We are a flight-test company that builds and repairs its own vehicles in a small workshop. We need the bottom section of a small rocket that takes off and lands upright. It holds the engine, the propellant valves, the steering and the landing gear. We supply the body tube, tank, nose and flight computer above it.

The tank holds premixed hydrogen peroxide and methanol. This mix slowly gives off gas, so no pocket of it may be shut in without a way out. Flights are short hops from a level concrete pad, outdoors in dry weather. The vehicle must hover, climb, tilt both ways and turn about its own axis. If the computer or its wiring fails, the propellant must shut off by itself. One person on the pad must be able to make the vehicle safe by hand. Our mechanics must be able to take out the engine and the steering with ordinary tools.

Cost matters moderately: a lost test day hurts more than a dearer part, but we don't want aerospace specials.

| Need | Target or limit |
|---|---|
| Quantity | 2 a year |
| Carried on top, with propellant | 115 kg |
| Peak thrust; burn | 3.4 kN; 14 s |
| Propellant supply | 20.7 bar, 1 NPT, on the centre line |
| Own mass | 70 kg at most |
| Size, landing gear extended | 800 x 800 x 1150 mm at most |
| Touchdown | 1 m/s; 2 kN at any one ground contact |
| Upward pull on the outermost structure | 400 N |
| Steering, neutral to full | 0.4 s at most |
| Propellant shut after a lost command | 2 s at most |
| Electrical supply | 12 V, on board; 5 A to the nose for 2 h |
| Body tube | 611 mm inside, sixteen M5 screws round it |

## Design

**What the hop asks of the base**

At the mass limit the vehicle weighs 115 + 70 = 185 kg, or 1.8 kN. Peak thrust is then 1.9 times the weight. Touchdown brings 92 J of motion, and 50 mm of travel adds 1815 N x 0.05 m = 91 J.

**1. One fixed engine, steered by vanes in its jet**

A swivelling engine needs a moving 20.7 bar feed line, and one nozzle still gives no roll. Four small engines give roll if they stand askew, but need four throttles and four sets of catalyst. I fix one engine on the axis and put four vanes under it. Opposite vanes tilt the vehicle; all four together roll it. The price is some thrust and hot moving parts.

**2. A 12 mm deck that everything hangs from**

The deck is a 610 mm disc of 6061. Thrust enters at four points at radius 124 and leaves at the rim. Across the weakest diameter, through the large holes, that bends it with about 47 MPa. At 8 mm it would be 105 MPa, too much for welded 6061, which yields at about that. A steel deck of the same size weighs about 24 kg instead of 8 and could break the mass limit.

The 194 mm opening passes the engine, which is 192 mm at its widest above the mount flange, so the engine comes out downward.

**3. Straight legs with oil dampers**

A rigid leg that gives 5 mm would have to stop 92 J with 18 kN. I use four bought M36 dampers with 50 mm of stroke, screwed into the end plates of 100 mm square tubes. With four feet sharing, the mean force is 183 J / 0.05 m / 4 = 0.9 kN each; with two, 1.8 kN. The feet stay under the body, so no leg needs bracing, but the tipping edge is only 182 mm from the axis.

**4. An engine in two stages**

- The liquid passes a spreading plate and a 140 mm platinum-coated pack. A spark lights the gas behind a slotted flameholder, and a 60 mm bed of catalyst rings finishes the burn.
- The throat is 54 mm, or 2290 mm². Peak thrust needs about 3400 / (2290 x 1.2) = 1.24 MPa, or 12.4 bar. I design the lower chamber for 14 bar and the upper for 15.
- The exit has 1.8 times the throat's area, which suits the 7 bar or so of hover.
- The lower wall is 3 mm: 1.4 x 90 / 3 = 42 MPa. The lid is 10 mm thick over the chamber: 1.24 x 1.5 x 70² / 10² = 91 MPa. Cold 316 yields at 205 MPa; the wall's heat late in the burn, and the pressure with the throttle wide open, must be worked out before release.
- Flameholder, hot support and retainer lie loose with 2 mm of room on the diameter. Welded in, they would buckle as they heat.
- The mount flange slides on four sleeves in radial slots. Ceramic spacers keep heat from the deck, and disc springs hold the lugs up.

**5. Vanes and their drives**

Each vane is 6 mm stainless plate, 100 mm along the jet. With square inner corners, neighbours would meet below 8 degrees. Clipped, they meet at about 31, so I stop them at 25.

I allow 500 N on a vane, 27 mm from the engine's axis. The two graphite bushes then carry 1135 and 635 N. They need no oil, which heat and peroxide would spoil. The 15.8 mm journal sees 79 MPa.

An Oldham coupling passes torque but keeps the side load out of the actuator. The actuators stand on a corner between the guard arms.

| Axis | Needed | Available |
|---|---|---|
| Vane, at peak thrust | 0.3 x 1770 N x 7.9 mm = 4.2 N m, plus 0.5 for each mm between pressure centre and shaft | 5 N m rated, 14 peak |
| Throttle | about 650 N on the seat x 0.15 x 13 mm = 1.3 N m, plus packing | 5 rated, 14 peak |
| Cut-off | about 1.5 kN x 0.15 x 20 mm = 4.5 N m, plus packing | 10 rated, 25 peak |

The small motor's 21 mN m x 360 x 2/3 gives the 5 N m; the large one's 38 mN m x 405 x 2/3 gives 10.

**6. Two valves, and no trapped peroxide**

One valve for throttling and shutting would leave the engine running if it jammed. A 1 inch cut-off therefore stands above a 1/2 inch throttle. Each ball is vented upstream. A 31 bar relief valve opens the space between them into a hose down the right rear leg.

**7. A cut-off with its own battery**

The cut-off has a 12 V, 1.3 Ah battery and a watchdog board. Half a second without the computer's heartbeat makes the board drive the valve shut. A stop button does the same and cuts both main batteries.

Those are two equal 12 V, 18 Ah units, one for the drives and one for computer and ignition. The nose needs 5 A x 2 h = 10 Ah. Each has its fuse on the battery itself. Their boxes are rigid ceramic fibre board, which doesn't burn. Each of the five small actuators has its own cable and plug; the nine plugs have different coding keys.

**Making two a year**

No part justifies a mould or die.

- **Laser-cut plate and sheet:** deck, vane plate, vanes, grids, flange, brackets and straps; brackets are bent.
- **Turned 316:** lid, chambers, step ring, nozzle, shafts and sleeves. The cone is spun.
- **Sawn stock:** legs, posts, curbs, guards and bearing blocks; the guard arms and blocks are then milled.
- **Cut insulation:** box panels and the felt round the chamber.
- **Welding:** TIG, with gas backing on the engine. Deck threads and sensor ports are cut afterwards, so distortion doesn't move them.
- **Bought:** actuators, valves, dampers, catalyst, bushes, batteries, relays, ignition units, sensors, plugs and fasteners.

**Assembly and service**

1. Weld legs, posts and curbs to the deck; drill and tap it.
2. Weld the lower chamber's fittings, load the hot bed and close it with the pack ring. Add the step ring, flameholder, upper chamber, cold pack and lid.
3. Turn each mount sleeve to suit its own spacer and lug, and raise the engine through the deck. Fit the sensors, felt and ignition.
4. Build the vane set on the bench and hang it on four M8 screws.
5. Add the valves and their drives, then the batteries and the watchdog. Screw in the dampers, and lay the harness last.

For engine service, the base is held up by its deck, with its feet at least 210 mm off the floor, so that the vane set and the engine can drop and come out below. The vane set comes off first, then the valves, the actuator's rest, the spark plug, its earth lead, the sensors and the felt. Four screws then release the engine. Spanners, hexagon keys, a screwdriver and pliers do it all.

**Check against the brief**

| Target | Verdict |
|---|---|
| 2 a year | Met: no special tooling |
| 115 kg on top | Met: 1.13 kN, below the deck's thrust case of 47 MPa |
| 3.4 kN for 14 s | To be tested; vane life too |
| 20.7 bar, 1 NPT | Met for pressure: valves rated 69 bar |
| 70 kg | 52 to 60 kg by estimate, before the changes named here and below; to be weighed with them |
| 800 x 800 x 1150 mm | Met: 713 x 713 x 1043 with feet out |
| 1 m/s, 2 kN a contact | On four feet the mean is 0.9 kN and the peak is to be tested; on two the mean is 1.8 kN, too near the limit for a real damper's peak; missed on one, at 3.7 kN; needs dampers of 100 mm stroke, and a contact switch on each to hold thrust at 0.9 of the weight, so that it still settles, until all feet are down: 92 J / 0.1 m + 0.2 kN = 1.1 kN on average, at 1093 mm height; this peak is to be tested too |
| 400 N upward | Arms met, 28 of 105 MPa if one takes it all; their welds and the vane plate to be tested |
| Steering in 0.4 s | Met in hover: 25 / 90 = 0.28 s; to be tested at peak thrust |
| Shut in 2 s | 0.5 + 90 / 75 = 1.7 s; to be tested; missed if the cut-off's own battery or motor cable fails |
| 12 V, 5 A for 2 h | Met: 10 of the 13 Ah or so that an 18 Ah lead-acid battery gives at 5 A; the rest covers relay coil and ignition |
| Body tube | Met: 0.5 mm of play all round, sixteen M5 threads in the rim |
| Hover, climb, tilt, turn | Thrust suffices, at 1.9 times the weight; the vanes' control is to be tested on a tether |
| Made safe by hand | Met by the stop button only while the cut-off's own battery and motor cable work; needs the spring-return actuator named below |
| Cost | Not costed; parts and hours to be priced before release |

Weak spots of the model that follows. Each change named here or in the table is not yet in the model and must be made before release, and all within the 10 kg left for mass; of the rest, I accept only the hand-fitted sleeves:

- Vane torque at peak thrust lies close to the rated value, and may pass it for a few seconds: with the pressure centre at mid-chord, 3 mm from the shaft, it is 4.2 + 1.5 = 5.7 N m. The motors' heating must be worked out, and stronger drives fitted if they can't bear it.
- The narrow stance needs a level pad and an upright landing. To keep it from tipping onto someone, braced legs must set the feet wider, within the 800 mm limit; wind, drift and centre of mass decide how far. They must also guide the feet, as bought dampers take little side load. The 100 mm dampers must come with these legs, not before them: on the present stance, one side pushed in and the other out leans the vehicle by 100 mm in 364, and any centre of mass above 182 x 364 / 100 = 662 mm then passes the tipping edge. This one lies higher, as the tank sits above 993 mm.
- The guards protect the drives; they aren't handles for lifting the whole vehicle. Lifting points for its 1.8 kN must sit above its centre of mass, on the body tube or tank; hung from the deck, it could turn over.
- After the cut-off shuts, the line below it still drains into the engine; the 2 s test must time this too.
- The valves' stem packings are FKM, which methanol swells; PTFE must replace them.
- The cut-off has no return spring. If its own battery or motor cable fails in flight, it stays open and only the throttle can stop the flow. A spring-return actuator must replace this one, with the same 10 N m left at the shut end and the same 1.2 s at most to close; it will be heavier.
- The mount sleeves are fitted by hand and must stay with their lugs.

design.py (build123d, millimetres) builds the pieces and their assembly, and ends with product, the parts list, where each made piece names the folder of its shop programs. Its other words: bodies: what moves as one, the first standing still; joins: how the copies of a body hold; joints: a tree, each at 0 in the pose drawn; stops: copies that meet at the end of a range; couples: gears, screws, belts and cables; springs: their two ends; cables: drawn only; order: each copy with the way it comes from, and how far; show: about six seconds of the product at work; carries: the load of its use; yearly: how many are made in a year; spec: the ratings, loads, sizes and flows of such a product; drives: what moves each axis; tools: tool points with their payload; balances: it walks, flies, swims or balances. Part 1 of 4:

FILE: design.py
"""Engine, steering and landing base of a small peroxide rocket that takes off and lands upright."""

import math

from build123d import *


# ---------------------------------------------------------------- sizes: frame
DECK_D, DECK_T, DECK_TOP = 610, 12, 403
DECK_Z = DECK_TOP - DECK_T
ENGINE_OPENING = 194  # the lid passes through it
CABLE_HOLE_D, CABLE_HOLE_X = 90, 185
BAND_SLOT_W, BAND_SLOT_L = 10, 24
RIM_HOLES, RIM_START, RIM_DEPTH = 16, -97, 10  # M5, for the body tube
SOCKET_DEPTH, LEG_SOCKET_PLAY, POST_SOCKET_PLAY, SOCKET_CUTTER = 2, 0.5, 0.2, 6  # milled under the deck to place and clock legs and posts; play a side
LEG_W, LEG_WALL, LEG_CORNER, LEG_R = 100, 3, 3, 243
LEG_ANGLES = (45, 135, 225, 315)
END_PLATE_Z, END_LIP_W, END_LIP_T, END_LIP_CORNER, END_LIP_ROUND = 190, 102, 5, 4, 3
END_SPIGOT_W, END_SPIGOT_CORNER, END_SPIGOT_T, END_BOSS_D, END_PLATE_T = 93.4, 3, 8, 60, 16
LEG_Z = END_PLATE_Z + END_LIP_T
LEG_L = DECK_Z + SOCKET_DEPTH - LEG_Z
POST_W, POST_TAP = 20, 20
POSTS = ((128, 243), (123, 312), (128, 63), (123, 132))  # radius and angle
PAD_L, PAD_W, PAD_T = 36, 32, 6
CURB_H, CURB_T = 25, 4
SHIELD_L, SHIELD_W, SHIELD_T, SHIELD_Z, SHIELD_AT, SHIELD_TURN = 140, 90, 2, 355, (-56, -252), 13
SHIELD_HOLES = ((50, 10), (128, 20), (20, 76))

# ---------------------------------------------------------------- sizes: shocks
SHOCK_R, SHOCK_STROKE = 257, 50
SHOCK_D, SHOCK_NOSE, SHOCK_GROOVE = 41, 45, 88
SHOCK_THREAD, SHOCK_PITCH, SHOCK_TOP = 36, 1.5, 216  # M36 x 1.5
LOCK_RING_D, LOCK_RING_T = 50, 8
SHOCK_ROOM_D, SHOCK_BORE, SHOCK_ROD_D, PISTON_TOP, PISTON_L = 31, 22, 12, 174, 16
FOOT_D, FOOT_SEAT_D, FOOT_SEAT_Z, FOOT_SEAT_T, FOOT_SPIGOT_D, FOOT_H = 26, 35, 14, 3, 25, 17
SPRING_D, SPRING_WIRE, SPRING_COILS, SPRING_FREE = 31, 2.5, 7, 92
SPRING_L = SHOCK_NOSE - FOOT_SEAT_Z

# ---------------------------------------------------------------- sizes: vane set
VANE_ANGLES = (270, 0, 90, 180)  # front, right, rear, left
VANE_Z, VANE_RANGE, DRIVE_TURN = 153, 25, -45
PLATE_HALF, PLATE_FLAT, PLATE_T, PLATE_Z, PLATE_OPENING = 164, 99, 8, 192, 200
ARM_W, ARM_H, ARM_WALL, ARM_CORNER, ARM_START, ARM_OFFSET = 40, 30, 2, 2, 134, 79
GUARD_D, GUARD_WALL, GUARD_L, GUARD_R = 35, 4, 198, 339
GUARD_Z, COPE_R = PLATE_Z - ARM_H / 2, GUARD_D / 2 + 0.1
ARM_L = GUARD_R - ARM_START - 9
POST_Z = PLATE_Z + PLATE_T + PAD_T
POST_L = DECK_Z + SOCKET_DEPTH - POST_Z
VANE_T, VANE_LAND, VANE_BEVEL = 6, 1, 15
VANE_IN, VANE_OUT, VANE_CLIP, VANE_NOSE, VANE_AHEAD, VANE_BEHIND = 10, 62, 30, 12, 47, 53
SHAFT_START, SHAFT_D, COLLAR_D, COLLAR_L = 40, 16, 22, 6
FORK_W, FORK_L = VANE_T + 0.2, 14  # the slot in the shaft's end that clocks the vane
STUB_D, SHAFT_END, RUNNING, HOT_RUNNING = 12, 157, 0.06, 0.1  # the journal grows 0.05 when hot
BLOCK_START, BLOCK_L, BLOCK_W, BLOCK_H, BLOCK_TAP = 82, 60, 35, 54, 15
BLOCK_SCREWS = [(y, along) for y in (-11, 11) for along in (28, 52)]  # across the block and along it
BUSH_D, BUSH_L, BUSH_FLANGE_D, BUSH_FLANGE_T, END_PLAY = 22, 14, 27, 2, 0.2
BUSH_SHRINK = 0.1  # the bushes go into the warmed block, and stay tight to 250 C; their bores close as they cool, which comes off the journal too
SHAFT_SHOULDER = BLOCK_START - BUSH_FLANGE_T - END_PLAY
COUPLING_START = BLOCK_START + BLOCK_L + BUSH_FLANGE_T + END_PLAY
COUPLING_D, HUB_L, DISC_L, TONGUE_W, TONGUE_H, PIN_D = 20, 13, 12, 6, 4, 4  # an Oldham coupling: it passes torque only, and floats 1 mm each way
PIN_R, DISC_START = COUPLING_START + HUB_L / 2, COUPLING_START + HUB_L + END_PLAY
SQUARE, SQUARE_L, SQUARE_ROUND = 9, 9, 11.6  # ISO 5211 drive square
VANE_FACE = 177  # radius of the actuator's mounting face
DRIVE_HUB_START = DISC_START + DISC_L + END_PLAY
DRIVE_HUB_L = VANE_FACE - 0.5 - DRIVE_HUB_START
BRACKET_T, BRACKET_BEND, BRACKET_W, BRACKET_START, BRACKET_DROP, BRACKET_BORE = 4, 5, 66, 145, 67, 23
BRACKET_BOLT_R, BRACKET_BOLT_Y = 154, 22
F03, F05 = 36, 50  # ISO 5211 bolt circles: four M5 and four M6

# ---------------------------------------------------------------- sizes: engine
LID_D, LID_T, LID_Z = 190, 6, 623
LID_BORE, LID_CROWN, LID_SPIGOT, LID_SPIGOT_WALL = 24, 4, 18, 4  # 10 thick over the chamber: 91 MPa at 15 bar
LID_HOLE_D, LID_HOLE_R, LID_HOLE_ANGLES = 6.5, 83, (55, 175, 295)
LID_TOP = LID_Z + LID_T
UPPER_D, UPPER_Z, COLD_D, COLD_LEDGE_D = 147, 549, 140, 134
SPREADER_D, SPREADER_T, SPREADER_HOLE, SPREADER_PITCH = 134, 1.5, 1.5, 9
SPREADER_DROP = 10  # below the lid's brim: its jets cross 6.5 mm of open room, and the screens spread them over all cells
COLD_SCREEN_T, COLD_L, GRID_T, GRID_HOLE, GRID_PITCH = 3, 38, 4, 14, 19
COLD_LEDGE_Z = LID_Z - LID_SPIGOT - COLD_SCREEN_T - COLD_L - GRID_T
RING_D, RING_Z, RING_H, RING_BEAD, RING_BORE, RING_SPIGOT = 189, 522, 31, 6, 162, 5
SEAM_D, SEAM_Z, SEAM_W = 192, 535, 7  # the bead round the step ring
HOLDER_D, HOLDER_T, HOLDER_SLOT, HOLDER_RADII, HOLDER_SLOTS, HOLDER_WEB = 141, 3, 9, (20, 39, 58), 4, 7
GROWTH, HOLDER_PLAY = 2, 0.3  # the grids in the flame lie loose: 600 K hotter than the wall, they are up to 1.9 larger
LOWER_D, HOT_D, LOWER_Z = 186, 178, 345
LOWER_BORE = HOT_D + GROWTH  # 42 MPa at 14 bar
SKIRT_D, SKIRT_LIP, HOT_LEDGE_D, HOT_LEDGE_T = 190, 3, 170, 3  # the skirt takes the cone and bears on the flange
SUPPORT_Z, SUPPORT_T, SUPPORT_HOLE, SUPPORT_PITCH = 388, 10, 17, 27
SCREEN_T, HOT_L, RETAINER_T = 1, 60, 3
HOT_Z = SUPPORT_Z + SUPPORT_T + SCREEN_T
RETAINER_Z = HOT_Z + HOT_L + SCREEN_T
CONE_T, CONE_Z, CONE_FLAT_R, CONE_HOLE, CONE_RIM, CONE_ROUND = 3, 286, 41, 68, 9, 8
NOZZLE_Z, BELL_D, BELL_WALL, NOZZLE_NECK_D, NOZZLE_NECK_L = 218, 112, 4, 76, 24
THROAT_D, THROAT_Z, THROAT_ROUND, EXPANSION, HALF_ANGLE = 54, 272, 15, 1.8, 15
FLANGE_D, FLANGE_T, MOUNT_R, MOUNT_LUG, SPACER_D, SPACER_L, MOUNT_SLOT = 208, 8, 124, 32, 25, 10, 15.5
FLANGE_Z = DECK_Z - SPACER_L - FLANGE_T
SLEEVE_D, SLEEVE_BORE, SLEEVE_HEAD_D, SLEEVE_HEAD_T, SLEEVE_PLAY = 12, 8.5, 18, 3, 0.4
DISC_SPRING_D, DISC_SPRING_BORE, DISC_SPRING_T, DISC_SPRING_H = 25, 12.2, 0.9, 1.25  # DIN 2093 B25, pressed down from 1.6 with 640 N
SLEEVE_L = SPACER_L + FLANGE_T + DISC_SPRING_H  # each shank is turned to suit its spacer and lug as measured, within 0.05, and stays with them
PORT_Z, PORT_ANGLES, PORT_HOLE, PORT_D, PORT_L = 358, (105, 20), 14, 18, 16
PORT_SEAL_D, PORT_SEAL_BORE, PORT_SEAL_T, FITTING_HEXAGON, SNUBBER_L = 14, 10.2, 1, 14, 64  # DIN 7603 A 10 x 14 under each G1/8 shoulder
PLUG_Z, PLUG_ANGLE, PLUG_SEAT_R, PLUG_THREAD, PLUG_SEAT_D = 534, -15, 93, 10, 20  # M10 x 1
EARTH_R, EARTH_ANGLE, EARTH_TAP = 89, 170, 8
WRAP_T, WRAP_H, WRAP_GAP, WRAP_SEAM, WRAP_NOTCH, WRAP_NOTCH_H = 6, 128, 1, 90, 20, 9  # gap, seam and the spark plug's notch in degrees
WIRE_D, WIRE_HEIGHTS = 1.5, (413, 452, 508)
NPT_1, NPT_HALF, NPT_EIGHTH, G_EIGHTH = (33.4, 2.209), (21.3, 1.814), (10.3, 0.941), (9.728, 0.907)  # pipe threads: diameter, pitch; NPT is cut with its 1:16 taper and drawn parallel

# ---------------------------------------------------------------- sizes: feed
THROTTLE_Z, THROTTLE_ANGLE, THROTTLE_FACE = 705, 145, 70
CUTOFF_Z, CUTOFF_ANGLE, CUTOFF_FACE = 829, -31, 62
# Three-piece ball valves, measured from the ball's centre: z along the flow, x along the stem.
VALVE_RANGE = 90  # from shut to open
THROTTLE = dict(thread=NPT_HALF, bore=15, ball=26, body=40, half=13, end=39, depth=14, flange=47, bolt=6, bolt_at=18, hexagon=27, sides=6, pad=(34, 40), pad_w=38, circle=F03, pad_screw=5, stem=10, stem_end=49)
CUTOFF = dict(thread=NPT_1, bore=25, ball=40, body=56, half=21, end=48, depth=17, flange=62, bolt=8, bolt_at=24, hexagon=40, sides=8, pad=(32, 40), pad_w=50, circle=F05, pad_screw=6, stem=14, stem_end=61)
VALVE_FLANGE_T, VALVE_REGISTER, STEM_FLATS, CUTOFF_SQUARE = 8, 2, 6, 11
BALL_VENT = 3
RELIEF_Z, RELIEF_ANGLE, BRANCH_D, BRANCH_R, BRANCH_TAP, RELIEF_NOSE, RELIEF_L = 758, 78, 16, 22, 9, 7, 44  # the relief valve stands behind the nipple
DRAIN_D, DRAIN_AT, DRAIN_HOLE = 5, (130, 130), 6  # its hose runs down the inside of the right rear leg
BOSS_D, BOSS_BORE, BOSS_THREAD_L, BOSS_RELIEF = 30, 13, 13, 4
BOSS_L = THROTTLE_Z - THROTTLE["end"] - BOSS_RELIEF - LID_TOP  # a taper thread seals before any shoulder seats
PIPE_WALL, PIPE_L, PIPE_THREAD_L, PIPE_CHAMFER = 3.4, 131, 20, 1.6
PIPE_Z = CUTOFF_Z + CUTOFF["end"] - CUTOFF["depth"] + 1
CAP_D, CAP_L, CAP_T, TAPE_L = 36, 27, 1.3, 14
CHANNEL_T, CHANNEL_W, CHANNEL_TOP, CHANNEL_LONG, CHANNEL_SHORT, CHANNEL_BORE = 2.5, 56, 35, 55, 30, 22
HANGER_T, HANGER_W, HANGER_UNDER, HANGER_DROP, HANGER_REACH, HANGER_BORE = 3, 76, 46, 27, 27, 24
STUD_X, STUD_Y = 56, 25
HANGER_SHIM = 0.5  # picked once the stem has centred the actuator
HANGER_TOP = HANGER_UNDER + HANGER_SHIM + HANGER_T
STEM_COUPLING_D, STEM_COUPLING_START, STEM_SLOT_L = 20, 41, 8.5
STEM_COUPLING_L = THROTTLE_FACE - 0.5 - STEM_COUPLING_START
REST_START, REST_L, REST_W, REST_T = 45, 92, 35, 10
REST_BOLTS, SHIM_T, SHIM_L = ((LID_HOLE_R, -9), (LID_HOLE_R, 9)), 2, 66  # the shim is picked to suit the depth of the taper thread
REST_PAD_START, REST_PAD_L, REST_PAD_W, REST_PAD_T, REST_SCREWS = 60, 100, 40, 18, (106, 128)

# ---------------------------------------------------------------- sizes: actuators (z along the output, 0 at the mounting face)
CASE_W, CASE_CORNER, CASE_WALL, CASE_FLOOR = 80, 7, 2.5, 3
CASE_JOINT, CASE_RIM, CASE_RIM_T, COVER_SCREWS = 45, 6, 7, 12
LARGE_SIDE = ((-95, 36), (-5, 43), (60, 39))  # the bowed side of the cut-off actuator's case
LARGE_JOINT, LARGE_TAPER = 38, 2
TOWER_X, TOWER_W, TOWER_H, TOWER_L = -70, 50, 60, 59
DOME_D, DOME_H, DOME_WALL = 38, 18, 1.5
UPPER_PLATE_Z, GEAR_PLATE_T, AXLE_D, PINION_TEETH = 33, 2, 3, 12
CAM_D, CAM_T, CAM_LEVELS, SPINDLE_D, SENSOR_PLATE_Z, SWITCH_X, POT_TAGS = 16.6, 7, (48, 57), 8, 73, 17, (-3, 0, 3)
CAM_LEADS = (18, 15)  # degrees before a cam's flat faces the lever squarely, at which the switch trips: at the upper and at the lower end of the travel
GLAND_D, GLAND_L, CABLE_D = 12, 18, 7
# Each stage, from the output to the motor: module, the wheel's teeth, the way to the next axle, and the wheel's z and width.
SMALL = dict(stages=((0.8, 48, 45, 12.5, 8), (0.6, 60, 165, 21, 4), (0.5, 54, 210, 25.5, 3), (0.5, 48, 252, 29, 3)), plate_z=10, hub=(16, 0), square=SQUARE, socket=10,
             motor=(27.7, 35, 38), top=95, pillars=((31, -10), (28, -30), (-28, -28), (-30, 30)), terminal=(10, -26), gland=((10, -40, 20), (0, -1, 0)))
LARGE = dict(stages=((1, 54, 165, 19.5, 10), (0.8, 60, 235, 14, 5), (0.6, 54, 190, 9.5, 4), (0.6, 48, 97, 6, 3)), plate_z=3, hub=(20, -12), square=CUTOFF_SQUARE, socket=13,
             motor=(36, -47, 50), top=91, pillars=((42, 26), (42, -26), (-62, 27), (-87, -26)), terminal=(-80, 18), gland=((-95, 18, 12), (-1, 0, 0)))
SIGNAL_GLAND = ((-58, -TOWER_H / 2, -22), (0, -1, 0))

# ---------------------------------------------------------------- sizes: electrics
BOX_X, BOX_Y, BOX_W, BOX_L, BOX_H, BOX_T, BOX_END_T, BOX_ROUND = 227, 4, 108, 200, 187, 15, 8, 5  # the pocket is 78 x 184, for batteries up to 77 x 182
BATTERY_W, BATTERY_L, BATTERY_H, POLE_X, POLE_Y, POLE_RECESS, LUG_T, LUG_REACH = 76, 181, 167, 27, 79, 6, 1, 11  # the 12 V 18 Ah case, with M5 poles
BATTERY_TOP = BOX_T + BATTERY_H
LEAD_D, FUSE_X, FUSE_Y, FUSE_D, FUSE_L, FUSE_AXIS = 3.6, 218, -14, 11, 36, 7  # each fuse lies on its battery, between the plus pole and the band
POWER_RELAY_AT, POWER_RELAY_SIZE, POWER_RELAY_SCREWS, POWER_RELAY_EAR_T, POWER_RELAY_PITCH = (0, 152), (52, 35, 31), 60, 3, 18  # behind the engine
STATION_AT, STATION_SIZE, STATION_SCREWS, STATION_GLAND_D, STATION_CABLE_D = (30, 231), (104, 53, 68), 80, 16, 4  # under the deck's rear, outside the body tube
BUTTON_X, BUTTON_COLLAR_D, BUTTON_COLLAR_L, PLUNGER_D, BUTTON_STROKE = 22, 29, 10, 18, 5
BAND_W, BAND_T = 12, 0.7
CELL_BOX_AT, CELL_BOX_W, CELL_BOX_L, CELL_BOX_H, CELL_BOX_T, CELL_WIRE_HOLE, CELL_WIRE_Y = (-131, 167), 70, 140, 107, 10, 12, -38
CELL_FLOOR_L, CELL_CURB_L, CELL_NOTCH_W, CELL_NOTCH_L = 100, 48, 26, 6  # the floor leaves room for the curbs and their welds; the lid's rear is notched for two cables
CELL_W, CELL_L, CELL_H, CELL_TAB, TAB_W = 43, 97, 52, (12, -41), 4.8
BOARD_W, BOARD_L, BOARD_T, BOARD_Y, BOARD_HOLES, SHELF_T, BOARD_LIFT = 46, 78, 1.6, 11, (38, 70), 8, 4
BOARD_CORNER, TERMINAL_Y, TERMINAL_PITCH = 2, 33.5, 3.5
TERMINALS = dict(motor=(-10, -TERMINAL_Y, 2), battery=(0, -TERMINAL_Y, 2), stop=(-8, TERMINAL_Y, 3), computer=(6, TERMINAL_Y, 4))  # middle and poles
SHELF_Z = CELL_BOX_T + CELL_H
BOARD_Z = SHELF_Z + SHELF_T + BOARD_LIFT
STRAP_T, STRAP_W, STRAP_END, BOX_STUDS, RELAY_STUDS = 3, 22, 8, 84, 50
RELAY_AT, RELAY_TURN, RELAY_SIZE = (-105, -252), -16, (42, 26, 22)
DRIVER_AT, DRIVER_TURN, DRIVER_SIZE, DRIVER_SCREWS = (70, -200), 3, (50, 76, 40), 50
COIL_AT, COIL_TURN, COIL_SIZE, COIL_SCREWS, COIL_EAR_T = (167, -122), -27, (62, 30, 30), ((-14, -22), (16, -22)), 3
BOOT_D, BOOT_DROP, HT_D = 14, 33, 8
PLUG_D, PLUG_L, SHELL_Z, SHELL_L, SHELL_BORE, CONTACT_Z = 27, 58, 20, 21, 11, 26
CONTACTS, CONTACT_R, KEY_R, KEY_STEP = 9, 5, 10, 36  # each plug's coding key is set one step further round
SPLICE_D, SPLICE_BORE, SPLICE_L = 5, 2.4, 20

PITCH = {3: 0.5, 4: 0.7, 5: 0.8, 6: 1.0, 8: 1.25}
CLEAR = {3: 3.2, 4: 4.5, 5: 5.5, 6: 6.6, 8: 9}
GRIP, SQUEEZE = 0.04, 0.5  # by which a hard part that is pushed on or in is tight, and a seal on its shaft
SINK_D = {5: 11.3, 6: 13.5}  # countersinks for ISO 10642
UP = (Align.CENTER, Align.CENTER, Align.MIN)
DOWN = (Align.CENTER, Align.CENTER, Align.MAX)


# ---------------------------------------------------------------- places and outlines
def polar(r, angle):
    return r * math.cos(math.radians(angle)), r * math.sin(math.radians(angle))


def at(place, x, y, z=0):
    """A point of a placed piece, in the product's frame."""
    return tuple((place * Pos(x, y, z)).position)


def way(place, x, y, z):
    return tuple(Vector(at(place, x, y, z)) - place.position)


def radial(angle, r, z, y=0):
    """A frame whose z points away from the engine's axis and whose y points up."""
    return Rot(0, 0, angle) * Plane((r, y, z), (0, 1, 0), (1, 0, 0)).location


def toward(start, end):
    return Plane(start, z_dir=Vector(end) - Vector(start)).location


def honeycomb(d, hole, pitch, rim):
    """The centres of holes in staggered rows over a disc."""
    n = int(d / pitch)
    points = [((i + j % 2 / 2) * pitch, j * pitch * math.sqrt(3) / 2) for j in range(-n, n + 1) for i in range(-n, n + 1)]
    return [p for p in points if math.hypot(*p) <= (d - hole) / 2 - rim]


def half_section(points):
    """Corners (r, z), or (r, z, radius) where one is rounded."""
    with BuildSketch() as section:
        Polygon(*[p[:2] for p in points], align=None)
        for p in points:
            if len(p) == 3:
                fillet(section.vertices().sort_by_distance((*p[:2], 0))[0], p[2])
    return Plane.XZ * section.sketch


def turned(points):
    with BuildPart() as part:
        revolve(half_section(points).faces(), Axis.Z)
    return part.part


def ring(outside, inside, length):
    with BuildPart() as part:
        with BuildSketch():
            Circle(outside / 2)
            Circle(inside / 2, mode=Mode.SUBTRACT)
        extrude(amount=length)
    return part.part


def perforated(d, thickness, hole, pitch, rim):
    with BuildPart() as disc:
        with BuildSketch():
            Circle(d / 2)
            with Locations(*honeycomb(d, hole, pitch, rim)):
                Circle(hole / 2, mode=Mode.SUBTRACT)
        extrude(amount=thickness)
    return disc.part


def drill_depth(d, depth):
    return depth + 3 * PITCH[d]


def tapped_hole(d, depth):
    """The room of a blind tapped hole that runs down from z = 0."""
    core, bottom = (d - PITCH[d]) / 2, drill_depth(d, depth)
    return turned([(0, 0), (0, -bottom - 0.6 * core), (core, -bottom), (core, -depth), (d / 2, -depth), (d / 2, 0)])


def panel(length, width, thickness):
    with BuildPart() as part:
        with BuildSketch():
            Rectangle(length, width)
        extrude(amount=thickness)
    return part.part


SHIELD = Pos(*SHIELD_AT, SHIELD_Z) * Rot(0, 0, SHIELD_TURN)
RELAY = Pos(*RELAY_AT, DECK_TOP) * Rot(0, 0, RELAY_TURN)
DRIVER = Pos(*DRIVER_AT, DECK_TOP) * Rot(0, 0, DRIVER_TURN)
COIL = Pos(*COIL_AT, DECK_TOP) * Rot(0, 0, COIL_TURN)
CELL_BOX = Pos(*CELL_BOX_AT, DECK_TOP)
FUSES = [Pos(x, FUSE_Y, DECK_TOP + BATTERY_TOP + FUSE_AXIS) * Rot(0, 0, turn) for x, turn in ((-FUSE_X, 0), (FUSE_X, 180))]  # drives; computer and ignition; x points inward
POWER_RELAY = Pos(*POWER_RELAY_AT, DECK_TOP)
STATION = Pos(*STATION_AT, DECK_Z)
BOXES = [Pos(-BOX_X, BOX_Y, DECK_TOP) * Rot(0, 0, 180), Pos(BOX_X, BOX_Y, DECK_TOP)]  # left, right; x points outward
LEGS = [Rot(0, 0, a) * Pos(LEG_R, 0, 0) for a in LEG_ANGLES]
SHOCKS = [Rot(0, 0, a) * Pos(SHOCK_R, 0, 0) for a in LEG_ANGLES]
POST_PLACES = [Rot(0, 0, a) * Pos(r, 0, 0) for r, a in POSTS]
SIDES = [Rot(0, 0, a) for a in VANE_ANGLES]
THROTTLE_VALVE = Pos(0, 0, THROTTLE_Z) * Rot(0, 0, THROTTLE_ANGLE)
CUTOFF_VALVE = Pos(0, 0, CUTOFF_Z) * Rot(0, 0, CUTOFF_ANGLE)
VANE_DRIVES = [radial(a, VANE_FACE, VANE_Z) * Rot(0, 0, DRIVE_TURN) for a in VANE_ANGLES]
THROTTLE_DRIVE = radial(THROTTLE_ANGLE, THROTTLE_FACE, THROTTLE_Z) * Rot(0, 0, -90)
SMALL_DRIVES = [*VANE_DRIVES, THROTTLE_DRIVE]
CUTOFF_DRIVE = radial(CUTOFF_ANGLE, CUTOFF_FACE, CUTOFF_Z)
SPARK = radial(PLUG_ANGLE, PLUG_SEAT_R, PLUG_Z)
EARTH = Rot(0, 0, EARTH_ANGLE) * Pos(EARTH_R, 0, RING_Z + RING_H)
PORTS = [radial(a, SKIRT_D / 2, PORT_Z) for a in PORT_ANGLES]
FLIP = Rot(180, 0, 0)

MOUNT_HOLES = [polar(MOUNT_R, a) for a in VANE_ANGLES]
SHIELD_STUDS = [at(SHIELD, *p)[:2] for p in SHIELD_HOLES]
BOX_STUD_HOLES = [at(CELL_BOX, s * BOX_STUDS / 2, 0)[:2] for s in (-1, 1)]
RELAY_STUD_HOLES = [at(RELAY, s * RELAY_STUDS / 2, 0)[:2] for s in (-1, 1)]
COIL_HOLES = [at(COIL, *p)[:2] for p in COIL_SCREWS]
DRIVER_HOLES = [at(DRIVER, 0, s * DRIVER_SCREWS / 2)[:2] for s in (-1, 1)]
POWER_RELAY_HOLES = [at(POWER_RELAY, s * POWER_RELAY_SCREWS / 2, 0)[:2] for s in (-1, 1)]
STATION_HOLES = [at(STATION, s * STATION_SCREWS / 2, 0)[:2] for s in (-1, 1)]
DECK_THREADS = {8: MOUNT_HOLES, 5: SHIELD_STUDS + BOX_STUD_HOLES, 4: RELAY_STUD_HOLES + COIL_HOLES + POWER_RELAY_HOLES}
DECK_HOLES = {CLEAR[4]: DRIVER_HOLES + STATION_HOLES, DRAIN_HOLE: [DRAIN_AT]}
RIM_ANGLES = [RIM_START + k * 360 / RIM_HOLES for k in range(RIM_HOLES)]
BLOCK_HOLES = [at(side, BLOCK_START + along, y)[:2] for side in SIDES for y, along in BLOCK_SCREWS]
BRACKET_HOLES = [at(side, BRACKET_BOLT_R, s * BRACKET_BOLT_Y)[:2] for side in SIDES for s in (-1, 1)]
BOARD_SCREWS = [(sx * BOARD_HOLES[0] / 2, sy * BOARD_HOLES[1] / 2) for sx in (-1, 1) for sy in (-1, 1)]
LID_THREADS = [at(Rot(0, 0, THROTTLE_ANGLE), *p)[:2] for p in REST_BOLTS]
F03_HOLES = [polar(F03 / 2, a) for a in (45, 135, 225, 315)]
F05_HOLES = [polar(F05 / 2, a) for a in (45, 135, 225, 315)]


# ---------------------------------------------------------------- frame
def deck_outline():
    with BuildSketch() as outline:
        Circle(DECK_D / 2)
        Circle(ENGINE_OPENING / 2, mode=Mode.SUBTRACT)
        with Locations((-CABLE_HOLE_X, BOX_Y), (CABLE_HOLE_X, BOX_Y)):
            Circle(CABLE_HOLE_D / 2, mode=Mode.SUBTRACT)
        slot_x = BOX_X + BOX_W / 2 + CURB_T + BAND_SLOT_W / 2 - 0.2
        with Locations((-slot_x, BOX_Y), (slot_x, BOX_Y)):
            SlotOverall(BAND_SLOT_L, BAND_SLOT_W, rotation=90, mode=Mode.SUBTRACT)
        with Locations(STATION_AT):
            Circle(STATION_GLAND_D / 2 + 0.5, mode=Mode.SUBTRACT)
    return outline.sketch


LEG_SOCKET, POST_SOCKET = LEG_W + 2 * LEG_SOCKET_PLAY, POST_W + 2 * POST_SOCKET_PLAY
SOCKET_RELIEF = POST_SOCKET - SOCKET_CUTTER + 2  # the cutter runs on into the corners, to clear the post's sharp edges


def make_deck():
    with BuildPart() as deck:
        extrude(deck_outline(), amount=DECK_T)
        for d, holes in DECK_THREADS.items():
            with Locations(*holes):
                Hole(d / 2)
        for d, holes in DECK_HOLES.items():
            with Locations(*holes):
                Hole(d / 2)
        with BuildSketch():
            with Locations(*LEGS):
                RectangleRounded(LEG_SOCKET, LEG_SOCKET, LEG_CORNER + LEG_SOCKET_PLAY)
            with Locations(*POST_PLACES):
                Rectangle(POST_SOCKET, POST_SOCKET)
                with GridLocations(SOCKET_RELIEF, SOCKET_RELIEF, 2, 2):
                    Circle(SOCKET_CUTTER / 2)
        extrude(amount=SOCKET_DEPTH, mode=Mode.SUBTRACT)
        with Locations(*[radial(a, DECK_D / 2, DECK_T / 2) for a in RIM_ANGLES]):
            add(tapped_hole(5, RIM_DEPTH), mode=Mode.SUBTRACT)
    return deck.part


def make_leg():
    with BuildPart() as leg:
        with BuildSketch():
            RectangleRounded(LEG_W, LEG_W, LEG_CORNER)
            Rectangle(LEG_W - 2 * LEG_WALL, LEG_W - 2 * LEG_WALL, mode=Mode.SUBTRACT)
        extrude(amount=LEG_L)
    return leg.part


def make_end_plate():
    with BuildPart() as plate:
        with BuildSketch():
            RectangleRounded(END_LIP_W, END_LIP_W, END_LIP_CORNER)
        extrude(amount=END_LIP_T)
        fillet(plate.edges().group_by(Axis.Z)[0], END_LIP_ROUND)
        with BuildSketch():
            RectangleRounded(END_SPIGOT_W, END_SPIGOT_W, END_SPIGOT_CORNER)
        extrude(amount=END_SPIGOT_T)
        with Locations((SHOCK_R - LEG_R, 0)):
            Cylinder(END_BOSS_D / 2, END_PLATE_T, align=UP)
            Hole(SHOCK_THREAD / 2)
    return plate.part


def make_post():
    with BuildPart() as post:
        Box(POST_W, POST_W, POST_L, align=UP)
        add(FLIP * tapped_hole(8, POST_TAP), mode=Mode.SUBTRACT)
    return post.part


def make_post_pad():
    with BuildPart() as pad:
        with BuildSketch():
            RectangleRounded(PAD_W, PAD_L, 3)
            Circle(CLEAR[8] / 2, mode=Mode.SUBTRACT)
        extrude(amount=PAD_T)
    return pad.part


def make_curb_end():
    return panel(BOX_W + 2 * CURB_T, CURB_T, CURB_H)


def make_curb_side():
    return panel(BOX_L, CURB_T, CURB_H)


def make_small_box_curb():
    """Stands just inside an end wall, so that the box can't slide from under its strap"""
    return panel(CELL_CURB_L, CURB_T, CURB_H)


def make_heat_shield():
    with BuildPart() as shield:
        with BuildSketch():
            RectangleRounded(SHIELD_L, SHIELD_W, 4, align=Align.MIN)
            with Locations(*SHIELD_HOLES):
                Circle(CLEAR[5] / 2, mode=Mode.SUBTRACT)
        extrude(amount=SHIELD_T)
    return shield.part


# ---------------------------------------------------------------- shocks (drawn pushed right in, the floor at z = 0)
SHOCK_SHOULDER = END_PLATE_Z - LOCK_RING_T
GLAND_TOP = PISTON_TOP - PISTON_L - SHOCK_STROKE
FOOT_OUTSIDE = [(FOOT_D / 2 - 2, 0), (FOOT_D / 2, 2), (FOOT_D / 2, FOOT_SEAT_Z - FOOT_SEAT_T), (FOOT_SEAT_D / 2 - 0.5, FOOT_SEAT_Z - FOOT_SEAT_T), (FOOT_SEAT_D / 2, FOOT_SEAT_Z - FOOT_SEAT_T + 0.5)]
FOOT_SEAT = [(FOOT_SEAT_D / 2, FOOT_SEAT_Z), (FOOT_SPIGOT_D / 2, FOOT_SEAT_Z), (FOOT_SPIGOT_D / 2, FOOT_H - 1), (FOOT_SPIGOT_D / 2 - 1, FOOT_H)]


def make_shock_body():
    r, tail, room = SHOCK_D / 2, SHOCK_THREAD / 2, SHOCK_ROOM_D / 2
    return turned([(room, SHOCK_NOSE), (r, SHOCK_NOSE, 4), (r, SHOCK_GROOVE - 3), (r - 1.5, SHOCK_GROOVE, 2), (r, SHOCK_GROOVE + 3), (r, SHOCK_SHOULDER), (tail, SHOCK_SHOULDER),
                   (tail, SHOCK_TOP - 1), (tail - 1, SHOCK_TOP), (0, SHOCK_TOP), (0, PISTON_TOP), (room, PISTON_TOP)])


def make_shock_gland():
    """Guides and seals the rod, seats the spring and ends the stroke"""
    bore, room, spigot = (SHOCK_ROD_D + RUNNING) / 2, SHOCK_ROOM_D / 2, FOOT_SPIGOT_D / 2
    return turned([(bore, SHOCK_NOSE - 3), (spigot, SHOCK_NOSE - 3), (spigot, SHOCK_NOSE), (room, SHOCK_NOSE), (room, SHOCK_NOSE + 15), (SHOCK_BORE / 2, SHOCK_NOSE + 15), (SHOCK_BORE / 2, GLAND_TOP), (bore, GLAND_TOP)])


def make_shock_tube():
    """The piston covers its metering holes one by one"""
    with BuildPart() as tube:
        with Locations((0, 0, GLAND_TOP - 8)):
            add(ring(SHOCK_BORE + 4, SHOCK_BORE, PISTON_TOP - GLAND_TOP + 8))
        with BuildSketch(Plane.YZ):
            with Locations(*[(0, PISTON_TOP - below) for below in (3, 7, 13, 22, 34, 48)]):
                Circle(0.8)
        extrude(amount=SHOCK_BORE, mode=Mode.SUBTRACT)
    return tube.part


def make_shock_accumulator():
    return ring(SHOCK_ROOM_D, SHOCK_BORE, GLAND_TOP - SHOCK_NOSE - 23)


def make_shock_rod():
    rod, piston = SHOCK_ROD_D / 2, (SHOCK_BORE - RUNNING) / 2
    return turned([(0, 4), (3.4, 4), (4, 4.6), (4, FOOT_H), (rod, FOOT_H), (rod, PISTON_TOP - PISTON_L), (piston, PISTON_TOP - PISTON_L), (piston, PISTON_TOP), (0, PISTON_TOP)])


def make_lock_ring():
    with BuildPart() as lock:
        add(ring(LOCK_RING_D, SHOCK_THREAD, LOCK_RING_T))
        with PolarLocations(LOCK_RING_D / 2, 4):
            Box(5, 6, LOCK_RING_T, align=UP, mode=Mode.SUBTRACT)
    return lock.part


def make_foot():
    return turned([(4, 0), *FOOT_OUTSIDE, *FOOT_SEAT, (4, FOOT_H)])


def make_return_spring():
    return ring(SPRING_D, SPRING_D - 2 * SPRING_WIRE, SPRING_L)


# ---------------------------------------------------------------- vane set
def vane_plate_outline():
    with BuildSketch() as outline:
        Polygon(*[at(Rot(0, 0, a), PLATE_HALF, s * PLATE_FLAT)[:2] for a in (0, 90, 180, 270) for s in (-1, 1)], align=None)
        fillet(outline.vertices(), 3)
        Circle(PLATE_OPENING / 2, mode=Mode.SUBTRACT)
        with Locations(*[polar(*p) for p in POSTS]):
            Circle(CLEAR[8] / 2, mode=Mode.SUBTRACT)
    return outline.sketch


def make_vane_plate():
    with BuildPart() as plate:
        extrude(vane_plate_outline(), amount=PLATE_T)
        with Locations(*BRACKET_HOLES):
            Hole(CLEAR[6] / 2)
        with Locations(*[(*p, PLATE_T) for p in BLOCK_HOLES]):
            CounterSinkHole(CLEAR[6] / 2, SINK_D[6] / 2, counter_sink_angle=90)
    return plate.part


def make_guard_arm():
    with BuildPart() as arm:
        with BuildSketch(Plane.YZ):
            RectangleRounded(ARM_W, ARM_H, ARM_CORNER)
            Rectangle(ARM_W - 2 * ARM_WALL, ARM_H - 2 * ARM_WALL, mode=Mode.SUBTRACT)
        extrude(amount=ARM_L)
        with Locations((GUARD_R - ARM_START, 0, 0)):  # coped to the guard tube
            Cylinder(COPE_R, ARM_W, rotation=(90, 0, 0), mode=Mode.SUBTRACT)
    return arm.part


def make_guard_tube():
    return ring(GUARD_D, GUARD_D - 2 * GUARD_WALL, GUARD_L)


BLOCK_TOP = PLATE_Z - VANE_Z


def make_bearing_block():
    """Its bore lies along z, and y points up."""
    with BuildPart() as block:
        with Locations((0, BLOCK_TOP - BLOCK_H / 2)):
            Box(BLOCK_W, BLOCK_H, BLOCK_L, align=UP)
        with Locations((0, 0, BLOCK_L)):
            CounterSinkHole(BUSH_D / 2, BUSH_D / 2 + 0.5, counter_sink_angle=90)
        with Locations(FLIP):
            CounterSinkHole(BUSH_D / 2, BUSH_D / 2 + 0.5, counter_sink_angle=90)
        with Locations(*[Pos(y, BLOCK_TOP, along) * Rot(-90, 0, 0) for y, along in BLOCK_SCREWS]):
            add(tapped_hole(6, BLOCK_TAP), mode=Mode.SUBTRACT)
    return block.part


def make_graphite_bush():
    bore, seat = SHAFT_D / 2, (BUSH_D + BUSH_SHRINK) / 2
    return turned([(bore, -BUSH_FLANGE_T), (BUSH_FLANGE_D / 2, -BUSH_FLANGE_T), (BUSH_FLANGE_D / 2, 0), (seat, 0), (seat, BUSH_L - 0.5), (seat - 0.5, BUSH_L), (bore, BUSH_L)])


LEADING_EDGE = [(VANE_OUT, VANE_AHEAD), (VANE_CLIP, VANE_AHEAD), (VANE_IN, VANE_NOSE)]


def vane_outline():
    """x runs out from the engine's axis, y up the jet; the inner corners are clipped so that neighbours pass."""
    notch, root = SHAFT_D / 2 + 0.15, SHAFT_START + FORK_L
    with BuildSketch() as outline:
        Polygon(*LEADING_EDGE, (VANE_IN, -VANE_NOSE), (VANE_CLIP, -VANE_BEHIND), (VANE_OUT, -VANE_BEHIND), (VANE_OUT, -notch), (root, -notch), (root, notch), (VANE_OUT, notch), align=None)
    return outline.sketch


def make_vane():
    rise = (VANE_T - VANE_LAND) / 2
    run = rise / math.tan(math.radians(VANE_BEVEL))
    with BuildPart() as vane:
        extrude(vane_outline(), amount=VANE_T)
        for start, end in zip(LEADING_EDGE, LEADING_EDGE[1:]):
            along = (Vector(end) - Vector(start)).normalized()
            with BuildSketch(Plane(start, Vector(0, 0, 1).cross(along), along)):
                Polygon((0, 0), (run, 0), (0, rise), align=None)
                Polygon((0, VANE_T), (0, VANE_T - rise), (run, VANE_T), align=None)
            extrude(amount=VANE_AHEAD + VANE_BEHIND, both=True, mode=Mode.SUBTRACT)
    return vane.part


SHAFT_L, JOURNAL, STUB = SHAFT_END - SHAFT_START, (SHAFT_D - BUSH_SHRINK - HOT_RUNNING) / 2, (STUB_D - RUNNING) / 2
COLLAR_Z, JOURNAL_END = SHAFT_SHOULDER - SHAFT_START, COUPLING_START - SHAFT_START
SHAFT_OUTER = [(STUB - 0.8, SHAFT_L), (STUB, SHAFT_L - 0.8), (STUB, JOURNAL_END), (JOURNAL - 0.5, JOURNAL_END), (JOURNAL, JOURNAL_END - 0.5), (JOURNAL, COLLAR_Z), (COLLAR_D / 2, COLLAR_Z)]
SHAFT_INNER = [(COLLAR_D / 2, COLLAR_Z - COLLAR_L), (SHAFT_D / 2, COLLAR_Z - COLLAR_L, 1.5), (SHAFT_D / 2, 0)]


def make_vane_shaft():
    """y points up."""
    with BuildPart() as shaft:
        add(turned([(0, 0), (0, SHAFT_L), *SHAFT_OUTER, *SHAFT_INNER]))
        Box(FORK_W, COLLAR_D, FORK_L, align=UP, mode=Mode.SUBTRACT)
        with Locations(Pos(0, 0, PIN_R - SHAFT_START) * Rot(0, 0, DRIVE_TURN)):
            Cylinder(PIN_D / 2, SHAFT_D, rotation=(0, 90, 0), mode=Mode.SUBTRACT)
    return shaft.part


def coupling_outside(d, length):
    """From the tip of the drive square down the body."""
    top, stub = length + SQUARE_L, SQUARE_ROUND / 2
    return [(stub - 1.5, top), (stub, top - 1.5), (stub, length), (d / 2 - 0.5, length), (d / 2, length - 0.5), (d / 2, 0)]


def coupling_blank(d, length, below=0):
    with BuildPart() as blank:
        add(turned([(0, -below), (0, length + SQUARE_L), *coupling_outside(d, length)[:-1], (d / 2, -below)]))
        with BuildSketch(Plane.XY.offset(length)):
            Circle(d / 2)
            Rectangle(SQUARE - RUNNING, SQUARE - RUNNING, mode=Mode.SUBTRACT)
        extrude(amount=SQUARE_L, mode=Mode.SUBTRACT)
    return blank.part


TONGUE = TONGUE_W - RUNNING


def make_vane_coupling():
    """The hub on the vane's shaft; its tongue lies along y"""
    with BuildPart() as hub:
        Cylinder(COUPLING_D / 2, HUB_L, align=UP)
        with BuildSketch(Plane.XY.offset(HUB_L)):
            Circle(COUPLING_D / 2)
            Rectangle(TONGUE, 2 * COUPLING_D, mode=Mode.INTERSECT)
        extrude(amount=TONGUE_H)
        with Locations(FLIP):
            CounterSinkHole(STUB_D / 2, STUB_D / 2 + 0.5, counter_sink_angle=90)
        with Locations((0, 0, PIN_R - COUPLING_START)):
            Cylinder(PIN_D / 2, COUPLING_D + 2, rotation=(0, 90, 0), mode=Mode.SUBTRACT)
    return hub.part


def make_coupling_disc():
    """Slides on both tongues, so that neither the jet's side load nor an offset of the bracket reaches the actuator"""
    with BuildPart() as disc:
        Cylinder(COUPLING_D / 2, DISC_L, align=UP)
        Box(TONGUE_W, 2 * COUPLING_D, TONGUE_H, align=UP, mode=Mode.SUBTRACT)
        with Locations((0, 0, DISC_L)):
            Box(2 * COUPLING_D, TONGUE_W, TONGUE_H, align=DOWN, mode=Mode.SUBTRACT)
    return disc.part


def make_drive_hub():
    """The hub in the actuator's square; its tongue lies along x"""
    with BuildPart() as hub:
        add(coupling_blank(COUPLING_D, DRIVE_HUB_L, TONGUE_H))
        with BuildSketch():
            Rectangle(2 * COUPLING_D, 2 * COUPLING_D)
            Rectangle(3 * COUPLING_D, TONGUE, mode=Mode.SUBTRACT)
        extrude(amount=-TONGUE_H, mode=Mode.SUBTRACT)
    return hub.part


def make_vane_bracket():
    """The actuator's face is z = 0, and y points up."""
    low, reach, t = BLOCK_TOP - BRACKET_DROP, BRACKET_START - VANE_FACE, BRACKET_T
    with BuildPart() as bracket:
        with BuildSketch(Plane.YZ) as section:
            Polygon((low, 0), (low, -t), (BLOCK_TOP - t, -t), (BLOCK_TOP - t, reach), (BLOCK_TOP, reach), (BLOCK_TOP, 0), align=None)
            fillet(section.vertices().sort_by_distance((BLOCK_TOP, 0, 0))[0], BRACKET_BEND + t)
            fillet(section.vertices().sort_by_distance((BLOCK_TOP - t, -t, 0))[0], BRACKET_BEND)
        extrude(amount=BRACKET_W / 2, both=True)
        with BuildSketch():
            Circle(BRACKET_BORE / 2)
            with PolarLocations(F03 / 2, 4):
                Circle(CLEAR[5] / 2)
        extrude(amount=-t, mode=Mode.SUBTRACT)
        with BuildSketch(Plane.XZ.offset(-BLOCK_TOP)):
            with Locations(*[(s * BRACKET_BOLT_Y, BRACKET_BOLT_R - VANE_FACE) for s in (-1, 1)]):
                Circle(CLEAR[6] / 2)
        extrude(amount=t, mode=Mode.SUBTRACT)
    return bracket.part


# ---------------------------------------------------------------- engine
SEAT = 0.15  # a side, between welded spigots and their bores
LID_SPIGOT_R = COLD_D / 2 - SEAT
LID_UNDERSIDE = [(LID_SPIGOT_R - 0.5, -LID_SPIGOT), (LID_SPIGOT_R, 0.5 - LID_SPIGOT), (LID_SPIGOT_R, 0), (LID_D / 2 - 0.5, 0), (LID_D / 2, 0.5)]
LID_RIM = [(LID_D / 2, LID_T - 1), (LID_D / 2 - 1, LID_T)]
PLENUM_R, SPREADER_SEAT_R = LID_SPIGOT_R - LID_SPIGOT_WALL, SPREADER_D / 2 + 2 * SEAT
LID_PLENUM = [(LID_BORE / 2, -LID_CROWN), (PLENUM_R, -LID_CROWN, 1), (PLENUM_R, -SPREADER_DROP), (SPREADER_SEAT_R, -SPREADER_DROP), (SPREADER_SEAT_R, 0.5 - LID_SPIGOT), (SPREADER_SEAT_R + 0.5, -LID_SPIGOT)]


def make_lid():
    with BuildPart() as lid:
        add(turned([*LID_UNDERSIDE, *LID_RIM, (LID_BORE / 2, LID_T), *LID_PLENUM]))
        with Locations(*[polar(LID_HOLE_R, a) for a in LID_HOLE_ANGLES]):
            Hole(LID_HOLE_D / 2)
        with Locations(*LID_THREADS):
            Hole(5 / 2)
    return lid.part


BOSS_TOP, BOSS_FOOT, BOSS_THREAD_R = BOSS_L + BOSS_RELIEF + BOSS_THREAD_L, -LID_T - LID_CROWN, NPT_HALF[0] / 2
BOSS_NECK_R = BOSS_THREAD_R - 1.2
BOSS_OUTSIDE = [(BOSS_THREAD_R - 1.4, BOSS_TOP), (BOSS_THREAD_R, BOSS_TOP - 1.4), (BOSS_THREAD_R, BOSS_L + BOSS_RELIEF), (BOSS_NECK_R, BOSS_L + BOSS_RELIEF), (BOSS_NECK_R, BOSS_L), (BOSS_D / 2 - 2, BOSS_L), (BOSS_D / 2, BOSS_L - 2)]
BOSS_SPIGOT = [(BOSS_D / 2, 0), (LID_BORE / 2 - SEAT, 0), (LID_BORE / 2 - SEAT, BOSS_FOOT + 0.5), (LID_BORE / 2 - SEAT - 0.5, BOSS_FOOT)]


def make_inlet_boss():
    """Its thread is 1/2 NPT, for the throttle valve."""
    return turned([(BOSS_BORE / 2, BOSS_FOOT), (BOSS_BORE / 2, BOSS_TOP), *BOSS_OUTSIDE, *BOSS_SPIGOT])


def make_spreading_plate():
    return perforated(SPREADER_D, SPREADER_T, SPREADER_HOLE, SPREADER_PITCH, 5)


UPPER_L = LID_Z - UPPER_Z
UPPER_INSIDE = [(COLD_D / 2 + 0.5, UPPER_L), (COLD_D / 2, UPPER_L - 0.5), (COLD_D / 2, COLD_LEDGE_Z - UPPER_Z), (COLD_LEDGE_D / 2, COLD_LEDGE_Z - UPPER_Z), (COLD_LEDGE_D / 2, 0)]
UPPER_FOOT = [(UPPER_D / 2 - 0.5, 0), (UPPER_D / 2, 0.5)]


def make_upper_chamber():
    return turned([*UPPER_FOOT, (UPPER_D / 2, UPPER_L), *UPPER_INSIDE])


def make_cold_screen():
    return perforated(COLD_D - 0.2, COLD_SCREEN_T, 14, 16, 1)  # a stack of woven mesh


def make_cold_pack():
    r, bead = COLD_D / 2, 7  # its lower rim is bevelled to clear the support's weld
    with BuildPart() as pack:
        add(perforated(COLD_D - 0.2, COLD_L, 10, 12, 1))
        add(turned([(r - bead, 0), (r, 0), (r, bead)]), mode=Mode.SUBTRACT)
    return pack.part


def make_cold_support():
    return perforated(COLD_D - 2 * SEAT, GRID_T, GRID_HOLE, GRID_PITCH, 4)

def make_flameholder():
    """The flame stands in the wake of its rings. It lies loose in the step ring, under the upper chamber's end"""
    with BuildPart() as holder:
        with BuildSketch():
            Circle(HOLDER_D / 2)
            Circle(HOLDER_SLOT / 2, mode=Mode.SUBTRACT)
            for r in HOLDER_RADII:
                span = 360 / HOLDER_SLOTS - math.degrees((HOLDER_SLOT + HOLDER_WEB) / r)
                for k in range(HOLDER_SLOTS):
                    with BuildLine(mode=Mode.PRIVATE):
                        arc = CenterArc((0, 0), r, k * 360 / HOLDER_SLOTS - span / 2, span)
                    SlotArc(arc, HOLDER_SLOT, mode=Mode.SUBTRACT)
        extrude(amount=HOLDER_T)
    return holder.part


HOLDER_Z, HOLDER_ROOM_R, RING_SEAT_R, RING_SPIGOT_R = UPPER_Z - HOLDER_T - HOLDER_PLAY, (HOLDER_D + GROWTH) / 2, UPPER_D / 2 + SEAT, LOWER_BORE / 2 - SEAT
SEAM_LOW, SEAM_HIGH, SEAM_RISE = SEAM_Z - RING_Z - SEAM_W / 2, SEAM_Z - RING_Z + SEAM_W / 2, (SEAM_D - RING_D) / 2
RING_BELOW = [(RING_SPIGOT_R - 0.5, -RING_SPIGOT), (RING_SPIGOT_R, 0.5 - RING_SPIGOT), (RING_SPIGOT_R, 0), (RING_D / 2 - 1, 0), (RING_D / 2, 1), (RING_D / 2, SEAM_LOW), (SEAM_D / 2, SEAM_LOW + SEAM_RISE, 3)]
RING_ABOVE = [(SEAM_D / 2, SEAM_HIGH - SEAM_RISE, 3), (RING_D / 2, SEAM_HIGH), (RING_D / 2, RING_H, 2), (RING_SEAT_R + 9, RING_H), (RING_SEAT_R + 7, RING_H + RING_BEAD, 5),
              (RING_SEAT_R + 0.5, RING_H + RING_BEAD)]
RING_SEAT = [(RING_SEAT_R, RING_H + RING_BEAD - 0.5), (RING_SEAT_R, UPPER_Z - RING_Z), (HOLDER_ROOM_R, UPPER_Z - RING_Z), (HOLDER_ROOM_R, HOLDER_Z - RING_Z), (COLD_LEDGE_D / 2, HOLDER_Z - RING_Z)]
RING_ROOM = [(COLD_LEDGE_D / 2, HOLDER_Z - RING_Z - 3), (RING_BORE / 2, HOLDER_Z - RING_Z - 5), (RING_BORE / 2, 0), (RING_SPIGOT_R - 3, -RING_SPIGOT)]


def make_step_ring():
    """The spark plug's seat looks along x."""
    with BuildPart() as step:
        add(turned([*RING_BELOW, *RING_ABOVE, *RING_SEAT, *RING_ROOM]))
        with BuildSketch(Plane.YZ.offset(PLUG_SEAT_R)):
            with Locations((0, PLUG_Z - RING_Z)):
                Circle(PLUG_SEAT_D / 2)
        extrude(amount=SEAM_D / 2 - PLUG_SEAT_R, mode=Mode.SUBTRACT)
        with BuildSketch(Plane.YZ.offset(PLUG_SEAT_R)):
            with Locations((0, PLUG_Z - RING_Z)):
                Circle(PLUG_THREAD / 2)
        extrude(amount=RING_BORE / 2 - PLUG_SEAT_R - 1, mode=Mode.SUBTRACT)
        with Locations((*polar(EARTH_R, EARTH_ANGLE - PLUG_ANGLE), RING_H)):
            add(tapped_hole(4, EARTH_TAP), mode=Mode.SUBTRACT)
    return step.part


LOWER_L, SKIRT_L, HOT_LEDGE_Z, CONE_SEAT_R = RING_Z - LOWER_Z, FLANGE_Z - LOWER_Z, SUPPORT_Z - LOWER_Z, LOWER_D / 2 + 2 * SEAT
LOWER_OUTSIDE = [(LOWER_D / 2 - 0.5, LOWER_L), (LOWER_D / 2, LOWER_L - 0.5), (LOWER_D / 2, SKIRT_L), (SKIRT_D / 2, SKIRT_L)]
LOWER_ABOVE = [(LOWER_BORE / 2 + 0.5, LOWER_L), (LOWER_BORE / 2, LOWER_L - 0.5), (LOWER_BORE / 2, HOT_LEDGE_Z), (HOT_LEDGE_D / 2, HOT_LEDGE_Z)]
LOWER_BELOW = [(CONE_SEAT_R + 0.5, -SKIRT_LIP), (CONE_SEAT_R, 0.5 - SKIRT_LIP), (CONE_SEAT_R, 0), (LOWER_BORE / 2, 0),
               (LOWER_BORE / 2, HOT_LEDGE_Z - HOT_LEDGE_T - (LOWER_BORE - HOT_LEDGE_D) / 2), (HOT_LEDGE_D / 2, HOT_LEDGE_Z - HOT_LEDGE_T)]


def make_lower_chamber():
    """A seat for the cone, a shoulder for the flange and a ledge for the hot support, all turned; z = 0 is the cone's rim."""
    with BuildPart() as chamber:
        add(turned([*LOWER_OUTSIDE, (SKIRT_D / 2, -SKIRT_LIP), *LOWER_BELOW, *LOWER_ABOVE[::-1]]))
        with Locations(*[radial(a, LOWER_BORE / 2, PORT_Z - LOWER_Z) for a in PORT_ANGLES]):
            Cylinder(PORT_HOLE / 2, 2 * (SKIRT_D - LOWER_BORE), mode=Mode.SUBTRACT)
    return chamber.part


def make_pack_ring():
    """Welded to the wall, it holds the retainer down and lets it grow"""
    return ring(LOWER_BORE - 2 * SEAT, HOT_LEDGE_D, RETAINER_T)


def make_retainer():
    return perforated(HOT_D, RETAINER_T, GRID_HOLE, GRID_PITCH, 4)


def make_screen():
    return perforated(HOT_D, SCREEN_T, 14, 16, 1)  # woven mesh


def make_hot_pack():
    return perforated(LOWER_BORE - 0.4, HOT_L, 13, 16, 2.4)  # a bed of small rings


def make_hot_support():
    return perforated(HOT_D, SUPPORT_T, SUPPORT_HOLE, SUPPORT_PITCH, 5)


CONE_H, CONE_IN_R = LOWER_Z - CONE_Z - CONE_T, LOWER_D / 2 - CONE_T
CONE_INSIDE = [(CONE_HOLE / 2, 0), (CONE_FLAT_R, 0, CONE_ROUND), (CONE_IN_R, CONE_H - CONE_RIM, CONE_ROUND), (CONE_IN_R, CONE_H)]


def make_cone():
    """Its inner floor is z = 0."""
    slope = math.atan2(CONE_H - CONE_RIM, CONE_IN_R - CONE_FLAT_R)
    outside = [(LOWER_D / 2, CONE_H), (LOWER_D / 2, CONE_H - CONE_RIM - CONE_T * math.tan(math.pi / 4 - slope / 2), CONE_ROUND + CONE_T),
               (CONE_FLAT_R + CONE_T * math.tan(slope / 2), -CONE_T, CONE_ROUND + CONE_T), (CONE_HOLE / 2, -CONE_T)]
    return turned([*CONE_INSIDE, *outside])


# The jet expands to 1.8 times the throat and leaves the wall at the kink; the rest of the bell flares clear of it.
NOZZLE_L, EXIT_R, NOZZLE_SPIGOT_R = CONE_Z - NOZZLE_Z, THROAT_D / 2 * math.sqrt(EXPANSION), CONE_HOLE / 2 - 0.3
EXIT_Z = THROAT_Z - NOZZLE_Z - (EXIT_R - THROAT_D / 2) / math.tan(math.radians(HALF_ANGLE))
NOZZLE_OUTSIDE = [(NOZZLE_SPIGOT_R, NOZZLE_L + CONE_T), (NOZZLE_SPIGOT_R, NOZZLE_L), (NOZZLE_NECK_D / 2, NOZZLE_L), (NOZZLE_NECK_D / 2, NOZZLE_L - NOZZLE_NECK_L, 20), (BELL_D / 2, BELL_WALL), (BELL_D / 2, 0)]
NOZZLE_EXIT = [(BELL_D / 2 - BELL_WALL, 0), (EXIT_R, EXIT_Z), (THROAT_D / 2, THROAT_Z - NOZZLE_Z, THROAT_ROUND)]
NOZZLE_ENTRY = [(THROAT_D / 2, THROAT_Z - NOZZLE_Z + 9, THROAT_ROUND), (NOZZLE_SPIGOT_R - 2, NOZZLE_L + CONE_T)]


def make_nozzle():
    return turned([*NOZZLE_OUTSIDE, *NOZZLE_EXIT, *NOZZLE_ENTRY])


def make_mount_flange():
    with BuildPart() as flange:
        with BuildSketch() as outline:
            Circle(FLANGE_D / 2)
            for turn in (0, 90):
                SlotCenterToCenter(2 * MOUNT_R, MOUNT_LUG, rotation=turn)
            fillet([v for v in outline.vertices() if abs(math.hypot(v.X, v.Y) - FLANGE_D / 2) < 0.01 and min(abs(v.X), abs(v.Y)) > 1], 8)
            Circle(LOWER_D / 2 + 2 * SEAT, mode=Mode.SUBTRACT)
            with PolarLocations(MOUNT_R, 4):  # the hot flange grows 0.8 on the radius: the slots slide on the sleeves, and keep it centred
                SlotOverall(MOUNT_SLOT, SLEEVE_D + SLEEVE_PLAY, mode=Mode.SUBTRACT)
        extrude(amount=FLANGE_T)
    return flange.part


SLEEVE_OUTSIDE = [(SLEEVE_D / 2 - 0.3, SLEEVE_L), (SLEEVE_D / 2, SLEEVE_L - 0.3), (SLEEVE_D / 2, 0), (SLEEVE_HEAD_D / 2, 0)]
